We make small motors and sell them to builders of packaging and laboratory machines. Customers want more torque on the NEMA 23 face, without moving up a frame size.

Please design a NEMA 23 stepper motor to these needs:

1. Volume: 20,000 a year. Hard tooling can be paid for, but no air gap may be set by hand.
2. Motion: 200 full steps a turn, 1.62 N m holding torque, speeds up to 1,500 rpm.
3. Mounting: face 57.2 mm square, four 5.1 mm holes on a 47.14 mm square, pilot 38.1 mm across and 1.5 mm high. Shaft 6.35 mm, ending 20.6 mm from the face, with a flat 0.5 mm deep and at least 12 mm long.
4. Shaft loads: 89 N across at the tip and 58 N along the axis either way, without end play.
5. Room: at most 90 mm behind the face, within the 57.2 mm square. Only the connection may stand out, on one side, to 40 mm from the axis. Mass up to 1.25 kg.
6. Supply: chopper drive, up to 75 V. Customers choose 3.3 A a phase in series or 6.5 A in parallel at the plug. Phase A is on pins 6-2 and 5-1, phase B on 8-4 and 7-3. Input while holding: 18 W.
7. Plug: eight ways at 2.54 mm for 0.64 mm square posts, 7 mm thick, holes 2.3 mm from the side with the 0.6 mm locking ramp and two polarising tabs. It must lock, and must not go in turned round.
8. Duty: holding without limit, unmounted, in still air of 40 °C, within class B (130 °C).
9. Surroundings: dry and indoors, with dust. Windings and their joints must be closed in.
10. Two M3 threads in the rear face, 46 mm apart, for accessories.
11. Our coil winder stays. Its needle is 2 mm across and needs 0.2 mm free on each side.
12. Factory cost: 40 euros at most.

---

## What 1.62 N m asks of this frame

Two hundred steps suit a hybrid stepper with 50 rotor teeth. A tooth pitch is 7.2°, and a quarter of it is 1.8°. Eight stator poles at 45° stand 6.25 pitches apart, which gives that quarter.

With a 29.9 mm rotor, the torque needs 1.62 / 0.01495 = 108 N at the rim. Eight 32° pole faces over 44 mm of rotor iron give about 2,950 mm², so the pull is 37 kPa. That is a lot for plain teeth and calls for magnets in the stator too.

The other load cases are:

- **Side load:** 89 N at the tip puts about 128 N on the front bearing and 39 N on the rear one, which stand 62 mm apart.
- **Thrust:** 58 N either way, with no movement.
- **Speed:** 1,500 rpm is 25 × 50 = 1,250 Hz in the iron, so the cores are laminated.

## Main choices

| Question | Taken | Rejected, and why |
|---|---|---|
| More pull | Magnet strips between the stator teeth | Plain teeth, with the body stretched to 90 mm: 11 mm more stack at about 15 g/mm brings the mass to about 1.30 kg, over the limit |
| Rotor | Two ring magnets, four 11 mm cores | One magnet between two cores of double length: the same 356 mm² of magnet feeds twice the rim, so the field halves |
| Bearing seats | One bore through front end, stator and rear seat | Two end bells on spigots: an H7/g6 fit in a 30 mm bore can shift by 0.02 mm, over a third of the air gap |
| Rear end | One moulding over the wound stator | Cast rear bell, separate socket housing and potting: three operations and more pieces, against the 40 euro aim |

## Magnets in the teeth

Each pole has five teeth and four slots, 32 slots in all. Each slot holds two samarium-cobalt strips of 25.2 × 1 × 0.9 mm, end to end. This material suits a place beside windings at nearly 130 °C. The strips lie about 0.1 mm behind the bore, so the hone doesn't touch them. They go in unmagnetised, and a pulse coil magnetises them in the finished bore.

The rotor magnets are neodymium rings, 25 × 2.5 mm. The shaft is non-magnetic stainless steel, because a magnetic one would short them. Each rotor sheet has its key tab a quarter pitch off a tooth. Turning a core over therefore moves its teeth half a pitch, and one sheet shape serves both polarities.

## Twelve turns and a needle

The needle needs 2.0 + 2 × 0.2 = 2.4 mm between finished coils. What is left takes 12 turns of two 0.67 mm wires on each pole. The two wires give the half windings for series or parallel.

- **Resistance of a half winding:** 4 × 12 × 0.131 m × 0.0485 ohm/m = 0.30 ohm, or about 0.34 with the board.
- **Cold loss:** 4 × 3.3² × 0.337 = 14.7 W.
- **Hot:** at an estimated 4.2 K/W the winding settles near 128 °C and 20.9 W.

Thirteen turns of 0.63 mm would add ampere-turns, but reach about 0.41 ohm and 150 °C.

## One bore for a 0.055 mm gap

The gap is (30.01 − 29.9) / 2 = 0.055 mm. Bell, stator and rear seat are honed in one pass after assembly, and the rotor cores are ground on their shaft. Errors in stacking and moulding then drop out. I estimate that bearing fit, heat, run-out and bending still take up to 0.04 mm.

Shielded 6200 bearings suit this because their outside is 30 mm, the same as the bore. The rotor can also go in from the front. The rear seat needs a metal sleeve: round a steel bearing, bare plastic would open by about 15 mm × (50 − 12)e-6/K × 80 K = 0.05 mm a side, nearly the whole gap.

Two nested wave springs push the bearings forward against a circlip with 2 × 45 = 90 N. That exceeds the 58 N thrust, so there is no end play. A pull puts 90 + 58 = 148 N on the circlip.

At the shaft's root, bending gives 89 × 22.6 / 25.1 = 80 MPa and torque 32 MPa, together about 97 MPa. The root's 0.6 mm fillet raises that about 1.7 times, to 165 MPa, against the 240 MPa or so that 303 bears in lasting rotating bending.

## Holding the body together

Four M3 screws at 0.6 N m pull about 1,000 N each. Friction at the bell then holds 4 × 1,000 × 0.15 × 0.0256 m = 15 N m, against the motor's 1.62 N m. The screws end in brass inserts that bear on the stack's steel, so the plastic doesn't carry the clamp force. Two dowels bring the bell back to the honed axis, and stand 3 mm off the middle so that it fits one way only.

## Getting eight winding ends out

There is no cable. Coil ends are wrapped on 32 pins in the rear insulator and soldered. A ring board behind them joins the coils in series and carries a bought right-angle header. Either connection puts about 3.3 A on a pin, and the header is rated 5 A.

The post row lies off the socket's middle, so a reversed plug misses it. A sprung tongue with two lips catches the ramp by 0.25 mm.

## Pieces and processes

| Piece | Material | Process, and what it asks |
|---|---|---|
| Front bell | Aluminium A380 | Die cast, then machined; 1° and 2° draft |
| Stator sheets, 102 | Electrical steel M400-50A, 0.5 mm | One progressive die; extra punches for dowel and end sheets |
| Rotor sheets, 88 | The same | Progressive die; half-sheared pegs |
| Two insulators | PA6-GF30 | Injection moulded; liners with 0.5° draft |
| Ring board | FR4, 1.6 mm | Etched and drilled |
| Encapsulation | PBT-GF30 | Moulded over the wound stator; stable in damp air |
| Bearing sleeve | Stainless steel 304 | Turned and knurled |
| Shaft | Stainless steel 303 | Turned, milled; seats ground in one holding |
| Rotor spacer | Aluminium 5052-H32 | Stamped |
| Spring shim | Stainless spring steel 301 | Stamped |

Magnets, bearings, springs, circlip, header, pins, inserts, dowels, screws, wire and label are bought.

## Order of assembly, and service

1. Stack the stator, ream its dowel holes and glue in the strips.
2. Fit the insulators, wind, wrap and solder the ends, then solder on the board.
3. Mould the encapsulation over stator, sleeve and inserts.
4. Screw on the bell, face the spring seat, hone, wash and magnetise.
5. Build the rotor, grind and magnetise it, and press on the bearings.
6. Drop in shim and springs, slide in the rotor, and fit the circlip and label.

The last rotor core is picked by height, because sheet thickness varies. With the circlip out, the rotor comes forward for new bearings. The windings can't be repaired.

## Check against the brief

| Need | Verdict |
|---|---|
| 1. Volume, no hand-set gap | Met in layout; the 0.04 mm estimate is to be tested |
| 2. Steps | Met: 200 |
| 2. Holding torque | To be tested: estimated 1.8 N m, 1.64 at the worst |
| 2. 1,500 rpm | To be tested; torque falls with speed |
| 3. Mounting | Met: face 57.2 mm, 5.1 mm holes at 47.14 mm, pilot 38.1 × 1.5 mm, shaft 6.35 mm ending at 20.6 mm; the flat is 0.5 mm deep and 15 mm long |
| 4. Shaft loads | Met: about 165 MPa at the root's fillet against 240 MPa; 90 N preload against 58 N |
| 5. Room and mass | Met: 78.7 mm of 90, within 57.2 mm square, 33.4 mm of 40 to the socket's top, 1.13 kg of 1.25 |
| 6. Connections | Met in layout; the header's 5 A rating is to be tested in a hot motor. Its 250 V covers the 75 V; the winding's insulation still needs a high-voltage test |
| 6. 18 W holding | Missed when hot: 14.7 W cold, about 21 W at 128 °C. It holds up to about 77 °C in the winding. See your choice below |
| 7. Plug | To be tested: ramp, tabs and lock on real plugs |
| 8. Class B | Probably missed at full current: 128 °C is the winding's mean, only 2 K under the limit, and its hottest spot lies higher. The current must fall, as below, or the cooling improve; then measure the hottest spot |
| 9. Closed windings | Met: the moulding covers the joints, and the front coil ends by 1 mm; the bearings have shields, not seals |
| 10. M3 threads | Met: two M3 × 4 inserts, 46 mm apart |
| 11. Needle | Not shown: 2.4 mm drawn against 2.4 needed leaves nothing for bulging turns. Wind a trial stator with the thickest wire allowed; if it binds, the coil needs thinner wire |
| 12. Cost | Open: not costed. Pieces, work and tooling must be priced against the 40 euros before release. The single rear moulding and shared sheet dies serve it |

Heat and torque are the weak spots, and they pull against each other: less current cools the winding and costs torque, while more copper closes the needle's way. The liners also leave 1 mm uncovered at mid-stack, so that both fit a short stack; the wires span it, about 1.2 mm off the steel. The stack's outer edges are bare steel and would rust in damp places.

**Your choice on the 18 W:** holding at 3.1 A in series, or 6.2 A in parallel, brings the hot input to 4 × 3.1² × 0.337 × 1.372 = 17.8 W at about 115 °C, if a hot motor confirms the 4.2 K/W, but the torque to an estimated 1.69 N m, and 1.54 at the worst, which is under your 1.62. Do you want that, or the full current with about 21 W, which also needs better cooling for class B? Release waits for your answer. The model doesn't have the lower current yet: it is still set out for the full one.

design.py (build123d, millimetres) builds the pieces and their assembly, and ends with product, the parts list, where each made piece names the folder of its shop programs. Its other words: bodies: what moves as one, the first standing still; joins: how the copies of a body hold; joints: a tree, each at 0 in the pose drawn; flexible: thin and springy; cables: drawn only; order: each copy with the way it comes from, and how far; show: about six seconds of the product at work; stands: false if it is held, hung or bolted down; mounted: what a wall, door or bench holds; in_place: wound, tied or threaded where it sits; yearly: how many are made in a year; spec: the ratings, loads, sizes and flows of such a product; drives: what moves each axis; tools: tool points with their payload. Part 1 of 2:

FILE: design.py
"""NEMA 23 two-stack hybrid stepper motor with a magnet-enhanced, encapsulated stator.

Pieces are built about the motor's axis, z, which points to the rear; +y is the socket's side.
A size named ..._AT is a depth behind the mounting face.
"""
import math
from functools import cache

from build123d import *


# Mounting face, to NEMA 23 (NEMA ICS 16)
FLANGE, FLANGE_T, FLANGE_R = 57.2, 4.8, 2.5
MOUNT_PITCH, MOUNT_HOLE = 47.14, 5.1
PILOT_D, PILOT_H, PILOT_ROOT = 38.1, 1.5, 0.4
SHAFT_D, SHAFT_OUT, SHAFT_ROOT_R = 6.35, 20.6, 0.6
FLAT_DEPTH = 0.5
FLAT_L = 15
TIP_CHAMFER = 0.5
FLAT_TURN = -25.2

# Body
BODY_AF, BODY_R = 57, 4
BODY_L = 78.7
BORE, HONE_STOCK = 30.01, 0.08  # 30 H6, honed through bell, stack and sleeve in one pass once they are together; its stock a side
LEAD_IN, EDGE_BREAK = 0.3, 0.2

# Front bell
BELL_L, BELL_DRAFT = 12, 1
BELL_POCKET_AF, BELL_POCKET_DEPTH, BELL_POCKET_DRAFT = 46.8, 7.6, 2  # 0.3 clear of the coil ring
BELL_HUB_D, BELL_POCKET_R, BELL_FILLET = 32.8, 1, 0.8
SCREW_PITCH, COUNTERBORE_D = 36.2, 6.2
SCREW_HOLE, COUNTERBORE_DEPTH = 3.2, 3.2

# Two dowels ISO 8734, m6, keep the bell on the stack's axis; they stand off the middle, so that it fits one way only
DOWEL_D, DOWEL_L, DOWEL_LEAD = 2.5, 10, 0.4
DOWEL_PITCH, DOWEL_OFFSET, DOWEL_IN_BELL = 51.6, 3, 5
DOWEL_SEAT_D, DOWEL_SEAT_DEPTH, DOWEL_DRILL, DOWEL_DRILL_DEPTH = 2.49, 6, 2.35, 7  # the bell's holes are reamed 0.01 tight, the stack's H7

# Body screws, M3 with the head of ISO 14583 and a T10 recess, and their inserts, which bear on the stack's steel
SCREW_D, THREAD_PITCH, SCREW_HEAD_D, SCREW_HEAD_H = 3, 0.5, 5.6, 2.4
SCREW_L, SCREW_THREAD_L = 65, 25
RECESS_D, RECESS_ROOT, RECESS_LOBE_R, RECESS_DEPTH = 2.8, 2, 0.55, 1.2
INSERT_D, INSERT_L = 4.6, 6  # 8.6 mm2 on the steel: 120 MPa at the screw's 1000 N
ENCODER_PITCH, ENCODER_INSERT_D, ENCODER_INSERT_L = 46, 4, 4

# Bearings 6200Z, circlip DIN 472, wave springs, rear seat
BEARING_ID, BEARING_OD, BEARING_W, BEARING_EDGE = 10, 30, 9, 0.4
INNER_RING_OD, SHIELD_ID, SHIELD_FACE_D, SHIELD_FOLD_D, SHIELD_OD = 16.4, 17.2, 21.8, 23.6, 25
SHIELD_SUNK, SHIELD_FOLD_DEPTH, SHIELD_GAP_DEPTH, SHIELD_NOTCHES, SHIELD_NOTCH_W = 0.2, 0.7, 1.2, 11, 0.4
BALL_D, BALL_CIRCLE, BEARING_PLAY = 4.76, 19.6, 0.02
FRONT_BEARING_AT = 2
CIRCLIP_T, CIRCLIP_GROOVE_D, CIRCLIP_GROOVE_W = 1.2, 31.4, 1.3
CIRCLIP_ID, CIRCLIP_OFFSET, CIRCLIP_GAP = 26.6, 0.9, 6.2
CIRCLIP_EYE_R, CIRCLIP_EYE_ANGLE, CIRCLIP_EYE_D, CIRCLIP_LUG_D = 13.7, 22, 2, 4.4
CIRCLIP_BLEND, CIRCLIP_TURN = 1.5, -9
WAVE_OD, WAVE_ID, WAVE_T = 29.6, 24.7, 0.4
WAVE_H, WAVE_SPRINGS = 1.5, 2  # each 2.6 free and 45 N at this height; nested, 90 N against the rated thrust of 58 N
SHIM_OD, SHIM_ID, SHIM_T = 29.6, 24, 0.5
SLEEVE_OD, SLEEVE_L = 31.6, 10.5  # knurled, non-magnetic liner, moulded in all round: a bare plastic seat would grow by more than the air gap when hot
RUN_OUT_D, RUN_OUT_RAMP, RUN_OUT_R = 30.3, 0.4, 0.2  # behind the sleeve, for the hone

# Laminations
SHEET_T = 0.5
PEG_D, PEG_H = 2, 0.25  # half-sheared interlocks
PEG_GRIP = 0.02  # the die's buttons, which form the pegs, are so much wider than its punches, which form the pits
STATOR_SHEETS, DOWEL_SHEETS = 102, 11  # the die counts sheets to the stack's height, 0.1 over to 0.4 under, and pierces the first ones for the dowels
POLES, POLE_TEETH, ROTOR_TEETH = 8, 5, 50
POLE_W, SHOE_BACK, SHOE_ANGLE, YOKE_IN, SLOT_R = 4, 17, 32, 23, 0.5
SHOE_R = 1.5  # blends pole and shoe, where the flux of the two outer teeth passes behind a magnet slot
STATOR_PEG_CIRCLE = 55.6
STRIP_W, STRIP_T, STRIP_L = 1, 0.9, 25.2  # slot magnets: two fill a slot end to end, shut in by the bell's hub and the sleeve
STRIP_SLOT_W, STRIP_FLOOR, STRIP_GLUE = 1.1, 16.05, 0.04
ROTOR_D, ROTOR_GAP_W, ROTOR_GAP_DEPTH = 29.9, 1.1, 0.9
CORE_SHEETS, ROTOR_PEGS, ROTOR_PEG_CIRCLE = 22, 4, 20.5  # the die counts sheets to a core's height, within 0.25

# Shaft and what sits on it
CORE_SEAT_D, COLLAR_D, JOURNAL_D = 13, 15.5, 10.006  # journals k5
GLUE_GAP = 0.03  # on the diameter, off the shaft
KEY_W, KEY_TIP, KEYWAY_FLOOR = 3, 5.6, 5.3
RELIEF_W, RELIEF_DEPTH = 1.1, 0.15  # run-out for the grinding wheel at the three inner shoulders
CENTRE_D, CENTRE_DEPTH = 3, 2.6  # 60 degree centre hole in the rear end
MAGNET_D, MAGNET_T, SPACER_T, RING_BORE = 25, 2.5, 2, 13.1

# Slot insulators and coils
LINER_T, LINER_PLAY, LINER_L, LINER_DRAFT = 0.95, 0.03, 25, 0.5
BRIDGE_T, FENCE_H, GUARD_H, GUARD_W = 1, 3, 7, 11.2
GATE_W, GATE_H, GATE_MARK, TOWER_GATE_X = 4, 0.8, 0.15, 7  # where an insulator's runner is cut from its fence or tower
COIL_IN, COIL_OUT, COIL_CORE_W, COIL_END_H = 18.2, 21.8, 6.4, 6
COIL_GAP = 2.4  # between finished coils, down to the yoke: the way of the winder's twin-wire needle, 2 across, with 0.2 a side
WIRE_D, TURNS = 0.67, 12  # two wires, laid in close rows from the yoke toward the bore

# Terminals: each coil has two wires, so four ends, which a wrapping bit winds on pins in the rear insulator's towers, beyond the needle's reach
TERMINAL_D, TERMINAL_L, TERMINAL_POINT, TERMINAL_GRIP = 1, 8, 0.3, 0.01  # more grip would split the towers; the shank's knurl holds
TERMINAL_X, TERMINAL_Y, TERMINAL_OUT = (-7.9, -4.8, 4.8, 7.9), 23.4, 0.5
TOWER_FROM, TOWER_OUT, TOWER_H = 3.4, 24.8, 4.4
WRAP_H, LEAD_FROM, LEAD_SPREAD = 1.9, 21, 0.6  # two and a half turns; the lead runs to them from the coil's outer layer
REST_W, REST_T = 4.6, 1.1  # behind each coil the fence rises to carry the board
BOARD_PEG_D, BOARD_PEG_H, BOARD_PEG_POLES = 1.6, 2.6, (2, 4, 6)  # they enter the board before the pins, one way only

# Ring board, and its right-angle header of eight 0.64 posts at 2.54
BOARD_T, BOARD_ID, BOARD_AF, BOARD_R, BOARD_NOTCH_D = 1.6, 34.4, 52, 1, 5
TERMINAL_HOLE, PIN_HOLE, BOARD_PEG_HOLE = 1.3, 1.05, 1.7
PINS, PIN_PITCH, PIN_W, PIN_TOP = 8, 2.54, 0.64, 33.3
PIN_OUT, PIN_FOOT_Y, PIN_TAIL, PIN_POINT = 6.5, 20.9, 2.1, 0.2

# Socket for an MTA-100 plug with locking ramp and polarising tabs; its holes lie off its middle, so it can't go in turned round
PLUG_T, PLUG_ROW, PLUG_RAMP, PLUG_PLAY = 7, 2.3, 0.6, 0.1  # thickness, ramp side to the holes, height of the ramp
SOCKET_W, SOCKET_AT, SOCKET_TOP = 24.6, 68.6, 33.4
SOCKET_ROOM_W, SOCKET_LEAD_IN = 21.2, 0.5
TONGUE_W, KEY_BLOCK_W, KEY_BLOCK_X, KEY_BLOCK_TOP = 11.2, 2.6, 8, 31
TONGUE_ROOM, RAMP_PLAY = 1, 0.15  # the tongue stands free down to the floor, and springs forward as the ramp passes
LIP_W, LIP_CATCH, LIP_ABOVE, LIP_LAND = 1.5, 0.25, 5.6, 0.2  # two lips on it lock the plug: about 40 N in, 60 N out

# Encapsulation
MOULD_DRAFT = 0.5
RIB_FACE_R = 15.15  # the ribs between the poles stay behind the bore
REAR_LAND = 0.5  # straight, where the mould's nest reaches past the stack
REAR_WALL, REAR_RIB, REAR_HUB_D, REAR_BOSS_D, REAR_COVER = 2, 2, 36, 6.6, 2.6
REAR_POCKET_TOP, REAR_POCKET_R = 23, 0.5

# Rating label, left blank
LABEL_AT, LABEL_W, LABEL_T, LABEL_OPEN = 45, 22, 0.08, 26

TOOTH_PITCH = 360 / ROTOR_TEETH
POLE_PITCH = 360 / POLES
SLOT_SLOPE = math.tan(math.radians(POLE_PITCH / 2))
STACK_L = STATOR_SHEETS * SHEET_T
STACK_END_AT = BELL_L + STACK_L
CORE_L = CORE_SHEETS * SHEET_T
COLLAR_AT = FRONT_BEARING_AT + BEARING_W
ROTOR_STACK_L = 2 * CORE_L + MAGNET_T
SPACER_AT = BELL_L + ROTOR_STACK_L
ROTOR_STACKS_AT = (BELL_L, SPACER_AT + SPACER_T)
REAR_BEARING_AT = STACK_END_AT + 1
SHAFT_END_AT = REAR_BEARING_AT + BEARING_W
SEAT_FLOOR_AT = SHAFT_END_AT + WAVE_H + (WAVE_SPRINGS - 1) * WAVE_T + SHIM_T
SLEEVE_END_AT = STACK_END_AT + SLEEVE_L
RAW_BORE = BORE - 2 * HONE_STOCK
CIRCLIP_AT = FRONT_BEARING_AT - CIRCLIP_T
BOARD_AT = STACK_END_AT + GUARD_H
BOARD_BACK_AT = BOARD_AT + BOARD_T
TERMINAL_AT = BOARD_BACK_AT + TERMINAL_OUT - TERMINAL_L
PIN_AT = BOARD_BACK_AT + PIN_PITCH / 2
SOCKET_FLOOR = PIN_TOP - PIN_OUT
SOCKET_FRONT_AT = PIN_AT - PLUG_ROW - PLUG_RAMP - RAMP_PLAY
SOCKET_BACK_AT = PIN_AT - PLUG_ROW + PLUG_T + PLUG_PLAY
LIP_X, LIP_Y, LIP_AT = (-PIN_PITCH, PIN_PITCH), SOCKET_FLOOR + LIP_ABOVE, SOCKET_FRONT_AT + RAMP_PLAY + LIP_CATCH
SCREW_SPOTS = [(x * SCREW_PITCH / 2, y * SCREW_PITCH / 2) for x in (-1, 1) for y in (-1, 1)]
DOWEL_SPOTS = [(side * DOWEL_PITCH / 2, DOWEL_OFFSET) for side in (-1, 1)]
PIN_X = [(k - (PINS - 1) / 2) * PIN_PITCH for k in range(PINS)]
STRIP_ANGLES = [pole * POLE_PITCH + (k - (POLE_TEETH - 2) / 2) * TOOTH_PITCH for pole in range(POLES) for k in range(POLE_TEETH - 1)]
LOW = (Align.CENTER, Align.CENTER, Align.MIN)
HIGH = (Align.CENTER, Align.CENTER, Align.MAX)


def slope(degrees):
    return math.tan(math.radians(degrees))


def turned(point, degrees):
    """A point of the plane, turned about the axis."""
    c, s = math.cos(math.radians(degrees)), math.sin(math.radians(degrees))
    return (point[0] * c - point[1] * s, point[0] * s + point[1] * c)


def round_the_poles(points, poles=range(POLES)):
    return [turned(point, pole * POLE_PITCH) for pole in poles for point in points]


TERMINAL_SPOTS = round_the_poles([(x, TERMINAL_Y) for x in TERMINAL_X])
BOARD_PEG_SPOTS = round_the_poles([(0, TERMINAL_Y)], BOARD_PEG_POLES)


def octagon(across, corner=0, at=0):
    with BuildSketch(Plane.XY.offset(at)) as outline:
        RegularPolygon(across / 2, POLES, major_radius=False, rotation=POLE_PITCH / 2)
        if corner:
            fillet(outline.vertices(), corner)
    return outline.sketch


def across_slot(half):
    """Points on one side of a winding slot, followed by their images on the next pole."""
    return half + [turned((-x, y), -POLE_PITCH) for x, y in reversed(half)]


def drafted(sketch, at, to, angle):
    """The sketch, which lies at one depth, extruded to another; its sides lean in on the way."""
    with BuildPart() as prism:
        extrude(sketch, amount=to - at, dir=(0, 0, 1))
    way = Plane(origin=(0, 0, at), z_dir=(0, 0, to - at))
    return Part([solid.draft(solid.faces().filter_by(Plane.XY, reverse=True), way, angle) for solid in prism.solids()])


def ring(outer, inner, thickness):
    with BuildPart() as part:
        with BuildSketch():
            Circle(outer / 2)
            Circle(inner / 2, mode=Mode.SUBTRACT)
        extrude(amount=thickness)
    return part.part


# ---------------------------------------------------------------- front bell
def bell_casting(face=0, rear=0, pilot=0):
    """The bell as it leaves the die, without its bore; the arguments are machining stock."""
    grown = 2 * face * slope(BELL_DRAFT)
    floor = BELL_L - BELL_POCKET_DEPTH
    depth = BELL_POCKET_DEPTH + rear
    lean = slope(BELL_POCKET_DRAFT)
    with BuildPart() as casting:
        with BuildSketch(Plane.XY.offset(-face)):
            RectangleRounded(FLANGE + grown, FLANGE + grown, FLANGE_R)
        extrude(amount=face + FLANGE_T, taper=BELL_DRAFT)
        extrude(octagon(FLANGE + grown, BODY_R, -face), amount=face + BELL_L + rear, taper=BELL_DRAFT)
        with BuildSketch(Plane.XY.offset(-face)):
            Circle(PILOT_D / 2 + pilot)
        extrude(amount=-PILOT_H, taper=5 if pilot else 0)
        # room for the front coil ends, round the bearing hub
        extrude(octagon(BELL_POCKET_AF + 2 * rear * lean, BELL_POCKET_R, BELL_L + rear), amount=-depth, taper=BELL_POCKET_DRAFT, mode=Mode.SUBTRACT)
        with Locations((0, 0, floor)):
            Cone(BELL_HUB_D / 2 + BELL_POCKET_DEPTH * lean, BELL_HUB_D / 2 - rear * lean, depth, align=LOW)
        fillet(casting.edges().filter_by_position(Axis.Z, floor - 0.01, floor + 0.01).filter_by(
            lambda e: e.bounding_box().size.Z < 0.01), BELL_FILLET)
    return casting.part


def make_front_bell():
    with BuildPart() as bell:
        add(bell_casting())
        Cylinder(BORE / 2, 3 * BELL_L, mode=Mode.SUBTRACT)
        mouth, rim = bell.edges().group_by(Axis.Z)[0].sort_by(SortBy.RADIUS)
        chamfer(rim, LEAD_IN)
        chamfer(mouth, EDGE_BREAK)
        fillet(bell.edges().filter_by(GeomType.CIRCLE).filter_by(lambda e: abs(e.radius - PILOT_D / 2) < 0.01).sort_by(Axis.Z)[-1], PILOT_ROOT)
        chamfer(bell.edges().group_by(Axis.Z)[-1].filter_by(GeomType.CIRCLE).filter_by(lambda e: abs(e.radius - BORE / 2) < 0.01), EDGE_BREAK)
        with Locations((0, 0, CIRCLIP_AT)):
            Cylinder(CIRCLIP_GROOVE_D / 2, CIRCLIP_GROOVE_W, align=LOW, mode=Mode.SUBTRACT)
        with Locations(-Plane.XY):
            with GridLocations(MOUNT_PITCH, MOUNT_PITCH, 2, 2):
                CounterSinkHole(MOUNT_HOLE / 2, MOUNT_HOLE / 2 + EDGE_BREAK / 2, BELL_L, 90)
            with GridLocations(SCREW_PITCH, SCREW_PITCH, 2, 2):
                CounterBoreHole(SCREW_HOLE / 2, COUNTERBORE_D / 2, COUNTERBORE_DEPTH, 2 * BELL_L)
        with Locations(*[(x, y, BELL_L) for x, y in DOWEL_SPOTS]):
            CounterSinkHole(DOWEL_SEAT_D / 2, DOWEL_SEAT_D / 2 + LEAD_IN, DOWEL_SEAT_DEPTH, 90)
            Hole(DOWEL_DRILL / 2, DOWEL_DRILL_DEPTH)
        chamfer(bell.faces().filter_by(Plane.XY).filter_by_position(Axis.Z, -0.01, 0.01).sort_by(SortBy.AREA)[-1].outer_wire().edges(), EDGE_BREAK)
    return bell.part


# ---------------------------------------------------------------- laminations
def winding_slot():
    """Corners (x, y, radius) of the slot between two poles; it opens into the bore."""
    mouth = turned((0, BORE / 2 - 1), -SHOE_ANGLE / 2)
    shoe = (SHOE_BACK * slope(SHOE_ANGLE / 2), SHOE_BACK)
    half = across_slot([mouth, shoe, (POLE_W / 2, SHOE_BACK), (POLE_W / 2, YOKE_IN)])
    corners = half[:4] + [(YOKE_IN * SLOT_SLOPE, YOKE_IN)] + half[4:]
    necks = across_slot([(POLE_W / 2, SHOE_BACK)])
    return [(x, y, SHOE_R if (x, y) in necks else SLOT_R) for x, y in corners]


def interlocked(outline, circle, count, start, last):
    """One sheet: a peg behind and a pit in front at each interlock; the last sheet of a stack has holes."""
    with BuildPart() as sheet:
        extrude(outline, amount=SHEET_T)
        with PolarLocations(circle / 2, count, start):
            Cylinder(PEG_D / 2, SHEET_T if last else PEG_H, align=LOW, mode=Mode.SUBTRACT)
            if not last:
                with Locations((0, 0, SHEET_T)):
                    Cylinder((PEG_D + PEG_GRIP) / 2, PEG_H, align=LOW)
    return sheet.part


@cache
def stator_outline():
    with BuildSketch() as slot:
        Polygon(*[corner[:2] for corner in winding_slot()], align=None)
        for x, y, radius in winding_slot():
            fillet(slot.vertices().sort_by_distance((x, y, 0))[0], radius)
    with BuildSketch() as outline:
        add(octagon(BODY_AF, BODY_R))
        Circle(BORE / 2, mode=Mode.SUBTRACT)
        with PolarLocations(0, POLES):
            add(slot.sketch, mode=Mode.SUBTRACT)
        with Locations(*[Rot(0, 0, angle) * Pos(0, STRIP_FLOOR) for angle in STRIP_ANGLES]):
            Rectangle(STRIP_SLOT_W, 2 * STRIP_T, align=(Align.CENTER, Align.MAX), mode=Mode.SUBTRACT)
        with GridLocations(SCREW_PITCH, SCREW_PITCH, 2, 2):
            Circle(SCREW_HOLE / 2, mode=Mode.SUBTRACT)
    return outline.sketch


def make_stator_lamination():
    return interlocked(stator_outline(), STATOR_PEG_CIRCLE, POLES, POLE_PITCH / 2, last=False)


def make_stator_dowel_lamination():
    with BuildPart() as sheet:
        add(make_stator_lamination())
        with Locations(*DOWEL_SPOTS):
            Hole(DOWEL_D / 2)
    return sheet.part


def make_stator_end_lamination():
    return interlocked(stator_outline(), STATOR_PEG_CIRCLE, POLES, POLE_PITCH / 2, last=True)


@cache
def rotor_outline():
    """The key tab lies a quarter pitch off a tooth: a core that is turned over is half a pitch out."""
    with BuildSketch() as outline:
        Circle(ROTOR_D / 2)
        with PolarLocations(ROTOR_D / 2, ROTOR_TEETH, TOOTH_PITCH / 4):
            SlotOverall(2 * ROTOR_GAP_DEPTH, ROTOR_GAP_W, mode=Mode.SUBTRACT)
        Circle(CORE_SEAT_D / 2, mode=Mode.SUBTRACT)
        with Locations((KEY_TIP, 0)):
            Rectangle(KEY_W, KEY_W - GLUE_GAP, align=(Align.MIN, Align.CENTER))
    return outline.sketch


def make_rotor_lamination():
    return interlocked(rotor_outline(), ROTOR_PEG_CIRCLE, ROTOR_PEGS, 45, last=False)


def make_rotor_end_lamination():
    return interlocked(rotor_outline(), ROTOR_PEG_CIRCLE, ROTOR_PEGS, 45, last=True)


# ---------------------------------------------------------------- shaft and rotor
# (diameter, from, to) of the four ground seats
SEATS = [(SHAFT_D, -SHAFT_OUT, FRONT_BEARING_AT), (JOURNAL_D, FRONT_BEARING_AT, COLLAR_AT),
         (CORE_SEAT_D - GLUE_GAP, BELL_L, REAR_BEARING_AT), (JOURNAL_D, REAR_BEARING_AT, SHAFT_END_AT)]
RELIEFS_AT = [COLLAR_AT - RELIEF_W, BELL_L, REAR_BEARING_AT]


def make_shaft():
    with BuildPart() as shaft:
        for d, start, end in [*SEATS, (COLLAR_D, COLLAR_AT, BELL_L)]:
            with Locations((0, 0, start)):
                Cylinder(d / 2, end - start, align=LOW)
        rims = shaft.edges().filter_by(GeomType.CIRCLE)
        rim = lambda z: rims.filter_by_position(Axis.Z, z - 0.01, z + 0.01).sort_by(SortBy.RADIUS)[-1]
        chamfer([rim(FRONT_BEARING_AT), rim(REAR_BEARING_AT), rim(SHAFT_END_AT)], LEAD_IN)
        chamfer(shaft.edges().sort_by(Axis.Z)[0], TIP_CHAMFER)
        fillet(shaft.edges().filter_by_position(Axis.Z, FRONT_BEARING_AT - 0.01, FRONT_BEARING_AT + 0.01).sort_by(SortBy.RADIUS)[0], SHAFT_ROOT_R)
        for (d, _, _), start in zip(SEATS[1:], RELIEFS_AT):
            with BuildSketch(Plane.XY.offset(start)):
                Circle(COLLAR_D / 2)
                Circle(d / 2 - RELIEF_DEPTH, mode=Mode.SUBTRACT)
            extrude(amount=RELIEF_W, mode=Mode.SUBTRACT)
        with Locations((0, 0, SHAFT_END_AT)):
            Cone(0, CENTRE_D / 2, CENTRE_DEPTH, align=HIGH, mode=Mode.SUBTRACT)
        with Locations((SHAFT_D / 2 - FLAT_DEPTH, 0, -SHAFT_OUT)):
            Box(SHAFT_D, SHAFT_D, FLAT_L, align=(Align.MIN, Align.CENTER, Align.MIN), mode=Mode.SUBTRACT)
        with Locations((KEYWAY_FLOOR, 0, 0)):  # the keyway clocks the four cores
            Box(COLLAR_D, KEY_W, SHAFT_END_AT, align=(Align.MIN, Align.CENTER, Align.MIN), mode=Mode.SUBTRACT)
    return shaft.part


def make_rotor_magnet():
    """Its north face is the one at z = 0."""
    return ring(MAGNET_D, RING_BORE, MAGNET_T)


def make_rotor_spacer():
    return ring(MAGNET_D, RING_BORE, SPACER_T)


def make_slot_magnet():
    """It is magnetised in its slot, along y: north to a north core and south to a south core."""
    with BuildPart() as strip:
        Box(STRIP_W, STRIP_T, STRIP_L)
    return strip.part


# ---------------------------------------------------------------- insulators and coils
def liner_line(z, wall):
    """A liner's outside (wall 0) or inside at height z, from one lip to the other; it narrows with its draft."""
    lean = -z * slope(LINER_DRAFT)
    inset = LINER_PLAY + wall + lean
    lip, side, yoke = SHOE_BACK + inset, POLE_W / 2 + inset, YOKE_IN - inset
    half = across_slot([(GUARD_W / 2 - lean, lip), (side, lip), (side, yoke)])
    return half[:3] + [(yoke * SLOT_SLOPE, yoke)] + half[3:]


def liner_section(z):
    """Its outside follows the slot's round corners, and its wall stays even round the blends at the shoes."""
    outside, inside = liner_line(z, 0), liner_line(z, LINER_T)
    with BuildSketch(Plane.XY.offset(z)) as section:
        Polygon(*outside, *reversed(inside), align=None)
        for corners, radius in ((outside[2:-2], SLOT_R), ((outside[1], outside[-2]), SHOE_R), ((inside[1], inside[-2]), SHOE_R - LINER_T)):
            fillet([section.vertices().sort_by_distance((x, y, 0))[0] for x, y in corners], radius)
    return section.sketch


def make_slot_insulator():
    """z = 0 is the stack's end face: eight liners reach in, and bridges, guards and a fence stand outside."""
    face = SHOE_BACK + LINER_PLAY
    fence = 2 * (YOKE_IN - LINER_PLAY)
    with BuildPart() as liner:
        loft([liner_section(-LINER_L), liner_section(0)], ruled=True)
    with BuildPart() as pole:
        with Locations((0, face, 0)):
            Box(POLE_W + 2 * (LINER_PLAY + LINER_T), YOKE_IN - SHOE_BACK - 2 * LINER_PLAY, BRIDGE_T, align=(Align.CENTER, Align.MIN, Align.MIN))
        with BuildSketch():
            with Locations((0, face + LINER_T)):
                Rectangle(GUARD_W, LINER_T + 2 * LINER_PLAY, align=(Align.CENTER, Align.MAX))
        extrude(amount=GUARD_H, taper=LINER_DRAFT)
    with BuildPart() as insulator:
        extrude(octagon(fence), amount=FENCE_H)
        extrude(octagon(fence - 2 * LINER_T), amount=FENCE_H, mode=Mode.SUBTRACT)
        with PolarLocations(0, POLES):
            add(pole.part)
            add(liner.part)
    return insulator.part


def tower_outline(inside, outside):
    """A tower stands across the corner between two poles."""
    near, out, far_out, far = across_slot([(TOWER_FROM, inside), (TOWER_FROM, outside)])
    return [near, (inside * SLOT_SLOPE, inside), far, far_out, (outside * SLOT_SLOPE, outside), out]


@cache
def terminal_towers():
    """What the rear insulator has beside its fence: a tower at each corner, a rest behind each coil (thin beside a screw), and three pegs."""
    inside = YOKE_IN - LINER_PLAY - LINER_T
    with BuildPart() as towers:
        with BuildSketch():
            with PolarLocations(0, POLES):
                Polygon(*tower_outline(inside, TOWER_OUT), align=None)
        extrude(amount=TOWER_H, taper=LINER_DRAFT)
        with BuildSketch():
            for pole in range(POLES):
                with Locations(Rot(0, 0, pole * POLE_PITCH) * Pos(0, inside)):
                    Rectangle(REST_W, REST_T if pole % 2 else TOWER_OUT - inside, align=(Align.CENTER, Align.MIN))
        extrude(amount=GUARD_H, taper=LINER_DRAFT)
        with Locations(*[(x, y, GUARD_H) for x, y in BOARD_PEG_SPOTS]):
            Cylinder(BOARD_PEG_D / 2, BOARD_PEG_H, align=LOW)
        chamfer(towers.edges().group_by(Axis.Z)[-1], LEAD_IN)
    return towers.part


def make_terminal_insulator():
    with BuildPart() as insulator:
        add(make_slot_insulator())
        add(terminal_towers())
        with Locations(*[(x, y, TERMINAL_AT - STACK_END_AT) for x, y in TERMINAL_SPOTS]):
            Cylinder((TERMINAL_D - TERMINAL_GRIP) / 2, TOWER_H, align=LOW, mode=Mode.SUBTRACT)
    return insulator.part


@cache
def coil_envelope():
    """All that one coil takes up, with its four leads and wraps; z = 0 is the middle of the stack."""
    half = COIL_OUT * SLOT_SLOPE - COIL_GAP / 2 / math.cos(math.radians(POLE_PITCH / 2))
    top = STACK_L / 2 + TOWER_H
    with BuildPart() as envelope:
        with BuildSketch(Plane.XZ.offset(-COIL_OUT)):
            RectangleRounded(2 * half, STACK_L + 2 * COIL_END_H, COIL_END_H - BRIDGE_T)
        extrude(amount=COIL_OUT - COIL_IN, taper=POLE_PITCH / 2)  # fewer layers toward the bore leave COIL_GAP to the next coil
        for x in TERMINAL_X:
            with Locations((x, TERMINAL_Y, top)):
                Cylinder(TERMINAL_D / 2 + WIRE_D, WRAP_H, align=LOW)
            lead = Vector((1 - LEAD_SPREAD) * x, TERMINAL_Y - LEAD_FROM)
            with Locations(Plane(origin=(LEAD_SPREAD * x, LEAD_FROM, top + WIRE_D * 0.75), z_dir=lead)):
                Cylinder(WIRE_D / 2, lead.length, align=LOW)
    return envelope.part


def make_coil():
    with BuildPart() as coil:
        add(coil_envelope())
        Box(COIL_CORE_W, BODY_AF, STACK_L + 2 * BRIDGE_T, mode=Mode.SUBTRACT)
        fillet(coil.faces().sort_by(Axis.Y)[0].inner_wires()[0].edges(), SHOE_R - LINER_T)
        with Locations(*[(x, TERMINAL_Y) for x in TERMINAL_X]):
            Hole(TERMINAL_D / 2, STACK_L)
    return coil.part


# ---------------------------------------------------------------- ring board, terminals and header
def board_outline():
    with BuildSketch() as outline:
        add(octagon(BOARD_AF))
        with Locations((0, BOARD_AF / 2)):  # the top edge backs the header's bar, flush with the socket's floor
            Trapezoid(BOARD_AF * SLOT_SLOPE, SOCKET_FLOOR - BOARD_AF / 2, POLE_PITCH, align=(Align.CENTER, Align.MIN))
        fillet(outline.vertices(), BOARD_R)
        Circle(BOARD_ID / 2, mode=Mode.SUBTRACT)
        with GridLocations(SCREW_PITCH, SCREW_PITCH, 2, 2):  # for the mould's pins, which hold the screw inserts
            Circle(BOARD_NOTCH_D / 2, mode=Mode.SUBTRACT)
    return outline.sketch


def make_ring_board():
    with BuildPart() as board:
        extrude(board_outline(), amount=BOARD_T)
        with Locations(*TERMINAL_SPOTS):
            Hole(TERMINAL_HOLE / 2)
        with Locations(*BOARD_PEG_SPOTS):
            Hole(BOARD_PEG_HOLE / 2)
        with Locations(*[(x, PIN_FOOT_Y) for x in PIN_X]):
            Hole(PIN_HOLE / 2)
    return board.part


def make_terminal_pin():
    with BuildPart() as pin:
        Cylinder(TERMINAL_D / 2, TERMINAL_L, align=LOW)
        chamfer(pin.edges().filter_by(GeomType.CIRCLE), TERMINAL_POINT)
    return pin.part


@cache
def make_socket_pin():
    """One contact of the header: a tail for the board and a pointed post for the plug."""
    with BuildPart() as pin:
        with Locations((0, PIN_FOOT_Y, BOARD_BACK_AT - PIN_TAIL)):
            Box(PIN_W, PIN_W, PIN_TAIL + (PIN_PITCH + PIN_W) / 2, align=LOW)
        with Locations((0, PIN_FOOT_Y, PIN_AT)):
            Box(PIN_W, PIN_TOP - PIN_FOOT_Y, PIN_W, align=(Align.CENTER, Align.MIN, Align.CENTER))
        chamfer(pin.edges().group_by(Axis.Y)[-1], PIN_POINT)
    return pin.part


@cache
def make_header_bar():
    """It lies on the board and keeps the posts in line; its top is part of the socket's floor."""
    with BuildPart() as bar:
        with Locations((0, SOCKET_FLOOR, PIN_AT)):
            Box(PINS * PIN_PITCH, PIN_PITCH, PIN_PITCH, align=(Align.CENTER, Align.MAX, Align.CENTER))
        with Locations(*[(x, 0, 0) for x in PIN_X]):
            add(make_socket_pin(), mode=Mode.SUBTRACT)
    return bar.part


# ---------------------------------------------------------------- encapsulation
@cache
def wound_stator():
    """The room that the stack with its magnets, the insulators, coils, terminals, board, header, sleeve and inserts take in the mould,
    with the crevices between them that are too fine for the melt."""
    middle = BELL_L + STACK_L / 2
    guard = SHOE_BACK - LINER_PLAY
    with BuildPart() as pole:
        with BuildSketch(Plane.XY.offset(-STACK_L / 2)):
            Polygon(*[(side * y * slope(SHOE_ANGLE / 2), y) for side, y in ((1, BORE / 2 - 1), (1, guard), (-1, guard), (-1, BORE / 2 - 1))], align=None)
            Circle(RAW_BORE / 2, mode=Mode.SUBTRACT)
        extrude(amount=STACK_L)
        with Locations((0, guard, 0)):
            Box(GUARD_W, COIL_IN - guard, STACK_L + 2 * GUARD_H, align=(Align.CENTER, Align.MIN, Align.CENTER))
        add(coil_envelope())
        with Locations((0, LEAD_FROM, STACK_L / 2)):
            Box(REST_W + 2 * LINER_PLAY, YOKE_IN - LINER_T / 2 - LEAD_FROM, GUARD_H, align=(Align.CENTER, Align.MIN, Align.MIN))
        with BuildSketch(Plane.XY.offset(STACK_L / 2)):
            Polygon(*tower_outline(LEAD_FROM - WIRE_D, TOWER_OUT - LINER_T / 2), align=None)
        extrude(amount=GUARD_H)
    with BuildPart() as room:
        extrude(octagon(BODY_AF, BODY_R, BELL_L), amount=STACK_L)
        extrude(octagon(2 * (YOKE_IN - LINER_PLAY), at=BELL_L - FENCE_H), amount=STACK_L + 2 * FENCE_H)
        extrude(octagon(2 * COIL_OUT), amount=BODY_L, mode=Mode.SUBTRACT)
        with Locations((0, 0, middle)):
            with PolarLocations(0, POLES):
                add(pole.part)
        with Locations((0, 0, STACK_END_AT)):
            add(terminal_towers())
            with Locations((TOWER_GATE_X, TOWER_OUT)):
                Box(GATE_W + GATE_MARK, 2 * GATE_MARK, GATE_H + GATE_MARK, align=LOW)
            add(ring(SLEEVE_OD, RAW_BORE, SLEEVE_L), rotation=(0, 0, POLE_PITCH / 2))
            with GridLocations(SCREW_PITCH, SCREW_PITCH, 2, 2):
                add(make_screw_insert())
            with PolarLocations(YOKE_IN + LINER_T / 4, len(SCREW_SPOTS), POLE_PITCH):
                Box(LINER_T, SCREW_D, INSERT_L, align=LOW)
        with Locations(*[(x, y, TERMINAL_AT) for x, y in TERMINAL_SPOTS]):
            Cylinder(TERMINAL_D / 2, TERMINAL_L, align=LOW)
        extrude(board_outline().moved(Pos(0, 0, BOARD_AT)), amount=BOARD_T)
        add(make_header_bar())
        with Locations(*[(x, 0, 0) for x in PIN_X]):
            add(make_socket_pin())
        with Locations((0, 0, BODY_L)):
            with GridLocations(ENCODER_PITCH, 0, 2, 1):
                add(make_encoder_insert())
    return room.part


@cache
def socket_room():
    """The plug's room with its lead-in, the slots that take the plug's tabs, and the room in front of the tongue."""
    top = Plane(origin=(0, SOCKET_TOP, 0), x_dir=(-1, 0, 0), z_dir=(0, 1, 0))
    depth, front = SOCKET_TOP - SOCKET_FLOOR, SOCKET_AT - TONGUE_ROOM
    wall = SOCKET_FRONT_AT - SOCKET_AT
    with BuildPart() as room:
        with BuildSketch(top):
            with Locations((0, front)):
                Rectangle(SOCKET_ROOM_W, SOCKET_BACK_AT - front, align=(Align.CENTER, Align.MIN))
        extrude(amount=-depth, taper=MOULD_DRAFT)
        with BuildSketch(top):
            with Locations((0, front)):
                Rectangle(SOCKET_ROOM_W + 2 * SOCKET_LEAD_IN, SOCKET_BACK_AT + SOCKET_LEAD_IN - front, align=(Align.CENTER, Align.MIN))
        extrude(amount=-2 * SOCKET_LEAD_IN, taper=45)
        for width, xs, height in ((TONGUE_W, [0], depth), (KEY_BLOCK_W, [-KEY_BLOCK_X, KEY_BLOCK_X], KEY_BLOCK_TOP - SOCKET_FLOOR)):
            with BuildSketch(top.offset(-depth)):
                with Locations(*[(x, SOCKET_AT) for x in xs]):
                    Rectangle(width, wall, align=(Align.CENTER, Align.MIN))
            extrude(amount=height, taper=MOULD_DRAFT, mode=Mode.SUBTRACT)
        with BuildSketch(*[Plane.YZ.offset(x) for x in LIP_X]):  # the lips, and under them the tips of the mould's fingers
            Polygon((SOCKET_FLOOR, LIP_AT - wall / 2), (SOCKET_TOP, LIP_AT - wall / 2), (LIP_Y + LIP_LAND, LIP_AT), (SOCKET_FLOOR, LIP_AT), align=None)
        extrude(amount=LIP_W / 2, both=True, mode=Mode.SUBTRACT)
    return room.part


@cache
def lip_windows():
    """The way of the mould's two fingers, which reach through the rear wall and between the posts to form the lips' undersides"""
    lean, bar_back = slope(MOULD_DRAFT), PIN_AT + PIN_PITCH / 2
    with BuildPart() as windows:
        with BuildSketch(*[Plane.YZ.offset(x) for x in LIP_X]):
            Polygon((SOCKET_FLOOR, SOCKET_FRONT_AT), (LIP_Y - RAMP_PLAY - LIP_CATCH, SOCKET_FRONT_AT), (LIP_Y, LIP_AT), (LIP_Y, BODY_L),
                    (SOCKET_FLOOR - lean * (BODY_L - bar_back), BODY_L), (SOCKET_FLOOR, bar_back), align=None)
        extrude(amount=LIP_W / 2, both=True)
    return windows.part


def rear_plan():
    """The pockets between hub, outer wall, ribs, bosses and socket."""
    with BuildSketch(Plane.XY.offset(BODY_L)) as plan:
        add(octagon(BODY_AF - 2 * REAR_WALL))
        Circle(REAR_HUB_D / 2, mode=Mode.SUBTRACT)
        with PolarLocations(0, POLES // 2, angular_range=180):
            Rectangle(BODY_AF, REAR_RIB, mode=Mode.SUBTRACT)
        with GridLocations(SCREW_PITCH, SCREW_PITCH, 2, 2):
            Circle(REAR_BOSS_D / 2, mode=Mode.SUBTRACT)
        with GridLocations(ENCODER_PITCH + REAR_BOSS_D, 0, 2, 1):
            SlotOverall(2 * REAR_BOSS_D, REAR_BOSS_D, mode=Mode.SUBTRACT)
        with Locations((0, REAR_POCKET_TOP)):
            Rectangle(SOCKET_W, BODY_AF, align=(Align.CENTER, Align.MIN), mode=Mode.SUBTRACT)
        fillet(plan.vertices(), REAR_POCKET_R)
    return plan.sketch


@cache
def rear_pockets():
    """What is cored out of the rear face, and the room of the six pins that carry the inserts and fill their threads"""
    with BuildPart() as pockets:
        add(drafted(rear_plan(), BODY_L, BOARD_BACK_AT + REAR_COVER, MOULD_DRAFT))
        depth = BODY_L - STACK_END_AT - INSERT_L
        with Locations((0, 0, BODY_L)):
            with GridLocations(SCREW_PITCH, SCREW_PITCH, 2, 2):
                Cone(SCREW_HOLE / 2, SCREW_HOLE / 2 + depth * slope(MOULD_DRAFT), depth, align=HIGH)
                Cylinder(SCREW_D / 2, depth + INSERT_L, align=HIGH)
            with GridLocations(ENCODER_PITCH, 0, 2, 1):
                Cylinder(SCREW_D / 2, ENCODER_INSERT_L + THREAD_PITCH, align=HIGH)
    return pockets.part


@cache
def bore_core(stock=0):
    """The room along the axis: between the front coil ends, between the ribs, in the sleeve and behind it.
    With stock on the seat's floor it is the mould's core; without, the floor is faced and the hone's run-out bored."""
    lean = slope(MOULD_DRAFT)
    floor, raw = SEAT_FLOOR_AT - stock, RAW_BORE / 2
    behind = [(raw - lean * (floor - SLEEVE_END_AT), floor)] if stock else [(RUN_OUT_D / 2, SLEEVE_END_AT + RUN_OUT_RAMP), (RUN_OUT_D / 2, floor)]
    with BuildPart() as core:
        extrude(octagon(2 * (SHOE_BACK - LINER_PLAY + GUARD_H * lean), at=BELL_L - GUARD_H), amount=GUARD_H, taper=MOULD_DRAFT)
        with Locations((0, 0, BELL_L)):
            Cone(RIB_FACE_R + STACK_L * lean, RIB_FACE_R, STACK_L, align=LOW)
        with BuildSketch(Plane.XZ) as seat:
            Polygon((0, STACK_END_AT), (raw, STACK_END_AT), (raw, SLEEVE_END_AT), *behind, (SHIM_ID / 2, floor),
                    (SHIM_ID / 2 - LEAD_IN, BODY_L - REAR_WALL), (0, BODY_L - REAR_WALL), align=None)
            fillet(seat.vertices().sort_by_distance((RUN_OUT_D / 2, floor, 0))[0], RUN_OUT_R)
        revolve(axis=Axis.Z)
    return core.part


@cache
def encapsulation_skin():
    """The outside of the moulding: front coil ring, the run through the slots, rear bell and socket."""
    fence = 2 * (YOKE_IN - LINER_PLAY)
    with BuildPart() as skin:
        add(drafted(octagon(fence, at=BELL_L - FENCE_H), BELL_L - FENCE_H, BELL_L - GUARD_H, BELL_POCKET_DRAFT))
        extrude(octagon(fence, at=BELL_L - FENCE_H), amount=FENCE_H + STACK_L)
        extrude(octagon(BODY_AF, BODY_R, STACK_END_AT), amount=REAR_LAND)
        extrude(octagon(BODY_AF, BODY_R, STACK_END_AT + REAR_LAND), amount=BODY_L - STACK_END_AT - REAR_LAND, taper=MOULD_DRAFT)
        with BuildSketch(Plane.XY.offset(SOCKET_AT)):
            with Locations((0, SOCKET_FLOOR)):
                Trapezoid(SOCKET_W, SOCKET_TOP - SOCKET_FLOOR, 90 - MOULD_DRAFT, align=(Align.CENTER, Align.MIN))
        extrude(amount=BODY_L - SOCKET_AT)
        draft(skin.faces().filter_by(Plane.XY).filter_by_position(Axis.Z, SOCKET_AT - 0.01, SOCKET_AT + 0.01),
              Plane(origin=(0, SOCKET_FLOOR, 0), z_dir=(0, 1, 0)), MOULD_DRAFT)
    return skin.part


def make_encapsulation():
    with BuildPart() as moulding:
        add(encapsulation_skin())
        for room in (bore_core(), rear_pockets(), socket_room(), lip_windows(), wound_stator()):
            add(room, mode=Mode.SUBTRACT)
    return moulding.part


def make_bearing_sleeve():
    """z = 0 lies on the stack, across the ends of the slot magnets; it is left square, as the honed bore runs on into it without a step."""
    return ring(SLEEVE_OD, BORE, SLEEVE_L)


def make_spring_shim():
    return ring(SHIM_OD, SHIM_ID, SHIM_T)


# ---------------------------------------------------------------- standard parts
def make_bearing_inner_ring():
    with BuildPart() as inner:
        add(ring(INNER_RING_OD, BEARING_ID, BEARING_W))
        chamfer(inner.edges().filter_by(GeomType.CIRCLE).group_by(SortBy.RADIUS)[0], BEARING_EDGE)
        with Locations((0, 0, BEARING_W / 2)):
            Torus(BALL_CIRCLE / 2, BALL_D / 2 + BEARING_PLAY, mode=Mode.SUBTRACT)  # raceway
    return inner.part


def make_bearing_outer_ring():
    """The outer ring with the train of balls and both shields, each a raised face inside a rolled rim."""
    seam = SHIELD_OD / 2 - SHIELD_SUNK
    face = [(INNER_RING_OD / 2 + BEARING_PLAY, SHIELD_GAP_DEPTH), (SHIELD_ID / 2, SHIELD_GAP_DEPTH), (SHIELD_ID / 2, SHIELD_SUNK),
            (SHIELD_FACE_D / 2, SHIELD_SUNK), (SHIELD_FACE_D / 2 + SHIELD_FOLD_DEPTH - SHIELD_SUNK, SHIELD_FOLD_DEPTH),
            (SHIELD_FOLD_D / 2, SHIELD_FOLD_DEPTH), (SHIELD_FOLD_D / 2, SHIELD_SUNK), (seam, SHIELD_SUNK), (seam, SHIELD_FOLD_DEPTH),
            (SHIELD_OD / 2, SHIELD_FOLD_DEPTH), (SHIELD_OD / 2, 0), (BEARING_OD / 2 - BEARING_EDGE, 0), (BEARING_OD / 2, BEARING_EDGE)]
    with BuildPart() as outer:
        with BuildSketch(Plane.XZ):
            Polygon(*face, *[(r, BEARING_W - z) for r, z in reversed(face)], align=None)
            with Locations((BALL_CIRCLE / 2, BEARING_W / 2)):
                Circle(BALL_D / 2)
        revolve(axis=Axis.Z)
        with Locations((0, 0, 0), (0, 0, BEARING_W)):
            with PolarLocations((SHIELD_FOLD_D / 2 + seam) / 2, SHIELD_NOTCHES, 175):  # slits that let the rim roll into its groove
                Box(seam - SHIELD_FOLD_D / 2 + SHIELD_SUNK, SHIELD_NOTCH_W, 2 * SHIELD_FOLD_DEPTH, mode=Mode.SUBTRACT)
    return outer.part

def make_circlip():
    eyes = [turned((0, CIRCLIP_EYE_R), side * CIRCLIP_EYE_ANGLE) for side in (-1, 1)]
    with BuildPart() as circlip:
        with BuildSketch() as flat:
            Circle(CIRCLIP_GROOVE_D / 2)
            with Locations((0, CIRCLIP_OFFSET)):
                Circle(CIRCLIP_ID / 2, mode=Mode.SUBTRACT)  # the ring thins toward its eyes
            with Locations(*eyes):
                Circle(CIRCLIP_LUG_D / 2)
            Circle(CIRCLIP_GROOVE_D / 2, mode=Mode.INTERSECT)
            Rectangle(CIRCLIP_GAP, CIRCLIP_GROOVE_D, align=(Align.CENTER, Align.MIN), mode=Mode.SUBTRACT)
            fillet(flat.vertices().filter_by(lambda v: abs(v.X) > CIRCLIP_GAP and 0 < v.Y and math.hypot(v.X, v.Y) < BORE / 2), CIRCLIP_BLEND)
            with Locations(*eyes):
                Circle(CIRCLIP_EYE_D / 2, mode=Mode.SUBTRACT)
        extrude(amount=CIRCLIP_T)
    return circlip.part


def wave_line(radius):
    rise = (WAVE_H - WAVE_T) / 2
    return Edge.make_spline([(*turned((radius, 0), a), rise + rise * math.cos(math.radians(3 * a))) for a in range(0, 360, 10)], periodic=True)


def make_wave_spring():
    with BuildPart() as spring:
        extrude(Face.make_surface_from_curves(wave_line(WAVE_ID / 2), wave_line(WAVE_OD / 2)), amount=WAVE_T, dir=(0, 0, 1))
    return spring.part


def make_body_screw():
    with BuildPart() as screw:
        Cylinder(SCREW_HEAD_D / 2, SCREW_HEAD_H, align=LOW)
        fillet(screw.edges().sort_by(Axis.Z)[-1], SCREW_HEAD_H / 3)
        Cylinder(SCREW_D / 2, SCREW_L, align=HIGH)
        chamfer(screw.edges().sort_by(Axis.Z)[0], LEAD_IN)
        with BuildSketch(Plane.XY.offset(SCREW_HEAD_H)):
            Circle(RECESS_D / 2)
            with PolarLocations(RECESS_ROOT / 2 + RECESS_LOBE_R, 6):
                Circle(RECESS_LOBE_R, mode=Mode.SUBTRACT)
        extrude(amount=-RECESS_DEPTH, mode=Mode.SUBTRACT)
    return screw.part


def make_dowel():
    """Its lead, at z = 0, goes into the stack."""
    with BuildPart() as dowel:
        Cylinder(DOWEL_D / 2, DOWEL_L, align=LOW)
        chamfer(dowel.edges().sort_by(Axis.Z)[0], DOWEL_LEAD * slope(15), DOWEL_LEAD, reference=dowel.faces().sort_by(Axis.Z)[0])
        fillet(dowel.edges().sort_by(Axis.Z)[-1], EDGE_BREAK)
    return dowel.part


def make_screw_insert():
    return ring(INSERT_D, SCREW_D, INSERT_L)


def make_encoder_insert():
    return ring(ENCODER_INSERT_D, SCREW_D, -ENCODER_INSERT_L)


def make_label():
    with BuildPart() as label:
        with BuildSketch():
            add(octagon(BODY_AF + 2 * LABEL_T, BODY_R + LABEL_T))
            add(octagon(BODY_AF, BODY_R), mode=Mode.SUBTRACT)
            Rectangle(LABEL_OPEN, BODY_AF, align=(Align.CENTER, Align.MIN), mode=Mode.SUBTRACT)
        extrude(amount=LABEL_W)
    return label.part


# ---------------------------------------------------------------- assembly
MOTOR = Plane(origin=(0, 0, FLANGE / 2), x_dir=(-1, 0, 0), z_dir=(0, 1, 0)).location
ROTOR = MOTOR * Rot(0, 0, FLAT_TURN)
OVER = Rot(180, 0, 0)
# (depth of the first sheet's face, way it is stacked): the outer cores are north; the middle ones are south, and turned over
CORES = [(ROTOR_STACKS_AT[0], 1), (SPACER_AT, -1), (ROTOR_STACKS_AT[1] + CORE_L, -1), (ROTOR_STACKS_AT[1] + CORE_L + MAGNET_T, 1)]
BEARINGS_AT = (FRONT_BEARING_AT, REAR_BEARING_AT)


def in_core(at, way, sheet):
    return ROTOR * Pos(0, 0, at + way * sheet * SHEET_T) * (OVER if way < 0 else Rot(0, 0, 0))


def in_slot(angle, way):
    return MOTOR * Rot(0, 0, angle) * Pos(0, STRIP_FLOOR - STRIP_GLUE - STRIP_T / 2, BELL_L + (STACK_L + way * STRIP_L) / 2)


if __name__ == "__main__":
    stator_lamination, rotor_lamination, rotor_end = make_stator_lamination(), make_rotor_lamination(), make_rotor_end_lamination()
    dowel_lamination, dowel, terminal = make_stator_dowel_lamination(), make_dowel(), make_terminal_pin()
    coil, pin, strip, magnet = make_coil(), make_socket_pin(), make_slot_magnet(), make_rotor_magnet()
    screw, screw_insert, encoder_insert = make_body_screw(), make_screw_insert(), make_encoder_insert()
    inner_ring, outer_ring, wave_spring = make_bearing_inner_ring(), make_bearing_outer_ring(), make_wave_spring()
    middle = Pos(0, 0, BELL_L + STACK_L / 2)
    assembly = Compound(children=[
        MOTOR * make_front_bell(),  # Front bell-1
        *[MOTOR * Pos(x, y, BELL_L - DOWEL_IN_BELL + DOWEL_L) * OVER * dowel for x, y in DOWEL_SPOTS],  # Dowel
        *[MOTOR * Pos(0, 0, BELL_L + k * SHEET_T) * dowel_lamination for k in range(DOWEL_SHEETS)],  # Stator dowel lamination
        *[MOTOR * Pos(0, 0, BELL_L + k * SHEET_T) * stator_lamination for k in range(DOWEL_SHEETS, STATOR_SHEETS - 1)],  # Stator lamination
        MOTOR * Pos(0, 0, STACK_END_AT - SHEET_T) * make_stator_end_lamination(),  # Stator end lamination-1
        MOTOR * Pos(0, 0, BELL_L) * OVER * make_slot_insulator(),  # Slot insulator-1
        MOTOR * Pos(0, 0, STACK_END_AT) * make_terminal_insulator(),  # Terminal insulator-1
        *[MOTOR * Pos(x, y, TERMINAL_AT) * terminal for x, y in TERMINAL_SPOTS],  # Terminal pin
        *[MOTOR * middle * Rot(0, 0, pole * POLE_PITCH) * coil for pole in range(POLES)],  # Coil
        MOTOR * Pos(0, 0, BOARD_AT) * make_ring_board(),  # Ring board-1
        *[MOTOR * Pos(x, 0, 0) * pin for x in PIN_X],  # Socket pin
        MOTOR * make_header_bar(),  # Header bar-1
        MOTOR * Pos(0, 0, STACK_END_AT) * make_bearing_sleeve(),  # Bearing sleeve-1
        *[MOTOR * Pos(x, y, STACK_END_AT) * screw_insert for x, y in SCREW_SPOTS],  # Screw insert
        *[MOTOR * Pos(side * ENCODER_PITCH / 2, 0, BODY_L) * encoder_insert for side in (-1, 1)],  # Encoder insert
        MOTOR * make_encapsulation(),  # Encapsulation-1
        *[MOTOR * Pos(x, y, COUNTERBORE_DEPTH) * OVER * screw for x, y in SCREW_SPOTS],  # Body screw
        *[in_slot(angle, way) * strip for way in (-1, 1) for angle in STRIP_ANGLES],  # Slot magnet
        ROTOR * make_shaft(),  # Shaft-1
        *[in_core(*core, k) * rotor_lamination for core in CORES for k in range(CORE_SHEETS - 1)],  # Rotor lamination
        *[in_core(*core, CORE_SHEETS - 1) * rotor_end for core in CORES],  # Rotor end lamination
        ROTOR * Pos(0, 0, ROTOR_STACKS_AT[0] + CORE_L) * magnet,  # Rotor magnet-1
        ROTOR * Pos(0, 0, ROTOR_STACKS_AT[1] + CORE_L + MAGNET_T) * OVER * magnet,  # Rotor magnet-2
        ROTOR * Pos(0, 0, SPACER_AT) * make_rotor_spacer(),  # Rotor spacer-1
        *[MOTOR * Pos(0, 0, at) * inner_ring for at in BEARINGS_AT],  # Bearing inner ring
        *[MOTOR * Pos(0, 0, at) * outer_ring for at in BEARINGS_AT],  # Bearing outer ring
        *[MOTOR * Pos(0, 0, SEAT_FLOOR_AT - SHIM_T - WAVE_H - k * WAVE_T) * wave_spring for k in range(WAVE_SPRINGS)],  # Wave spring
        MOTOR * Pos(0, 0, SEAT_FLOOR_AT - SHIM_T) * make_spring_shim(),  # Spring shim-1
        MOTOR * Pos(0, 0, CIRCLIP_AT) * Rot(0, 0, CIRCLIP_TURN) * make_circlip(),  # Circlip-1
        MOTOR * Pos(0, 0, LABEL_AT) * make_label(),  # Label-1
    ])


# ---------------------------------------------------------------- product
def copies(name, count):
    return [f"{name}-{k + 1}" for k in range(count)]


def chain(names, how):
    return [[a, b, how] for a, b in zip(names, names[1:])]


def one_by_one(names, way, travel):
    return [{"put": [name], "from": way, "travel": travel} for name in names]


FRONT, REAR = [0, -1, 0], [0, 1, 0]
TIP = [0, -SHAFT_OUT, FLANGE / 2]
stator_sheets = copies("Stator dowel lamination", DOWEL_SHEETS) + copies("Stator lamination", STATOR_SHEETS - DOWEL_SHEETS - 1) + ["Stator end lamination-1"]
rotor_sheets = copies("Rotor lamination", len(CORES) * (CORE_SHEETS - 1))
cores = [rotor_sheets[k * (CORE_SHEETS - 1):(k + 1) * (CORE_SHEETS - 1)] + [f"Rotor end lamination-{k + 1}"] for k in range(len(CORES))]
coils, terminals, header = copies("Coil", POLES), copies("Terminal pin", len(TERMINAL_SPOTS)), [*copies("Socket pin", PINS), "Header bar-1"]
strips, dowels = copies("Slot magnet", 2 * len(STRIP_ANGLES)), copies("Dowel", 2)
front_strips, rear_strips = strips[:len(STRIP_ANGLES)], strips[len(STRIP_ANGLES):]
screw_inserts, encoder_inserts = copies("Screw insert", 4), copies("Encoder insert", 2)
rotor_rings = ["Rotor magnet-1", "Rotor spacer-1", "Rotor magnet-2"]
HEADER = "pin header 1x8, 2.54 mm pitch, angled, posts 6.5, tails 2.1 and 3.4 from the bar, 5 A 250 V"

product = {
    "name": "NEMA 23 two-stack hybrid stepper motor",
    "yearly": 20000,
    "pieces": {
        "Front bell": {"folder": "front_bell", "material": "aluminium A380", "finish": "aluminium"},
        "Stator lamination": {"folder": "stator_lamination", "material": "electrical steel M400-50A", "finish": "dark grey steel"},
        "Stator dowel lamination": {"folder": "stator_dowel_lamination", "material": "electrical steel M400-50A", "finish": "dark grey steel"},
        "Stator end lamination": {"folder": "stator_end_lamination", "material": "electrical steel M400-50A", "finish": "dark grey steel"},
        "Slot insulator": {"folder": "slot_insulator", "material": "PA6-GF30", "finish": "white plastic"},
        "Terminal insulator": {"folder": "terminal_insulator", "material": "PA6-GF30", "finish": "white plastic"},
        "Ring board": {"folder": "ring_board", "material": "FR4", "finish": "green"},
        "Encapsulation": {"folder": "encapsulation", "material": "PBT-GF30", "finish": "black plastic"},  # class B, and it doesn't swell in damp air
        "Bearing sleeve": {"folder": "bearing_sleeve", "material": "stainless steel 304", "finish": "stainless steel"},
        "Shaft": {"folder": "shaft", "material": "stainless steel 303", "finish": "stainless steel"},
        "Rotor lamination": {"folder": "rotor_lamination", "material": "electrical steel M400-50A", "finish": "steel"},
        "Rotor end lamination": {"folder": "rotor_end_lamination", "material": "electrical steel M400-50A", "finish": "steel"},
        "Rotor spacer": {"folder": "rotor_spacer", "material": "aluminium 5052-H32", "finish": "aluminium"},
        "Spring shim": {"folder": "spring_shim", "material": "stainless spring steel 301", "finish": "stainless steel"},
        "Coil": {"bought": f"enamelled copper winding wire {WIRE_D}, grade 1, class 180, 2 x {TURNS} turns", "material": "copper", "finish": "copper", "grams": 10.3},
        "Terminal pin": {"bought": "bobbin terminal pin 1 x 8, knurled shank, tinned", "material": "phosphor bronze", "finish": "tin", "grams": 0.055},
        "Socket pin": {"bought": HEADER, "material": "phosphor bronze", "finish": "tin", "grams": 0.057},
        "Header bar": {"bought": HEADER, "material": "PBT-GF30", "finish": "black plastic", "grams": 0.19},
        "Dowel": {"bought": "hardened dowel pin 2.5 m6 x 10, steel, ISO 8734", "material": "hardened steel, 60 HRC", "finish": "ground steel", "grams": 0.39},
        "Rotor magnet": {"bought": "ring magnet 25 x 13.1 x 2.5, neodymium N42SH, magnetised along", "material": "neodymium", "finish": "nickel", "grams": 6.7},
        "Slot magnet": {"bought": "bar magnet 25.2 x 1 x 0.9, samarium-cobalt SmCo5, oriented through 0.9, unmagnetised, on tape", "material": "samarium-cobalt", "finish": "nickel", "grams": 0.19},
        # Two shielded 6200Z, each bought whole; its balls and shields are counted with the outer ring
        "Bearing inner ring": {"bought": "BEARING 6200", "finish": "steel"},
        "Bearing outer ring": {"bought": "BEARING 6200", "finish": "steel"},
        "Wave spring": {"bought": "wave spring washer for bearing 6200, 29.6 x 24.7 x 0.4, 45 N", "material": "spring steel", "finish": "bright steel", "grams": 0.66, "flexible": True},
        "Circlip": {"bought": "bore circlip DIN 472 30 x 1.2, groove 31.4 x 1.3", "material": "spring steel", "finish": "blackened spring steel", "grams": 1.95},
        "Body screw": {"bought": "hexalobular pan head screw M3x65, 8.8, head to ISO 14583, with locking patch", "material": "steel", "finish": "blackened steel", "grams": 3.6,
                       "threads": [{"male": True, "d": SCREW_D, "pitch": THREAD_PITCH, "from": [0, 0, SCREW_THREAD_L - SCREW_L], "to": [0, 0, -SCREW_L]}]},
        "Screw insert": {"bought": "knurled mould-in insert M3 x 6, 4.6 across", "material": "brass", "finish": "brass", "grams": 0.5,
                         "threads": [{"male": False, "d": SCREW_D, "pitch": THREAD_PITCH, "from": [0, 0, 0], "to": [0, 0, INSERT_L]}]},
        "Encoder insert": {"bought": "INSERT M3x4"},
        "Label": {"bought": "self-adhesive polyester label 22 x 160", "material": "PET", "finish": "white plastic", "grams": 0.4, "flexible": True},
    },
    "bodies": {
        "stator": ["Front bell-1"],
        "rotor": ["Shaft-1", *sum(cores, []), *rotor_rings, *copies("Bearing inner ring", 2)],
    },
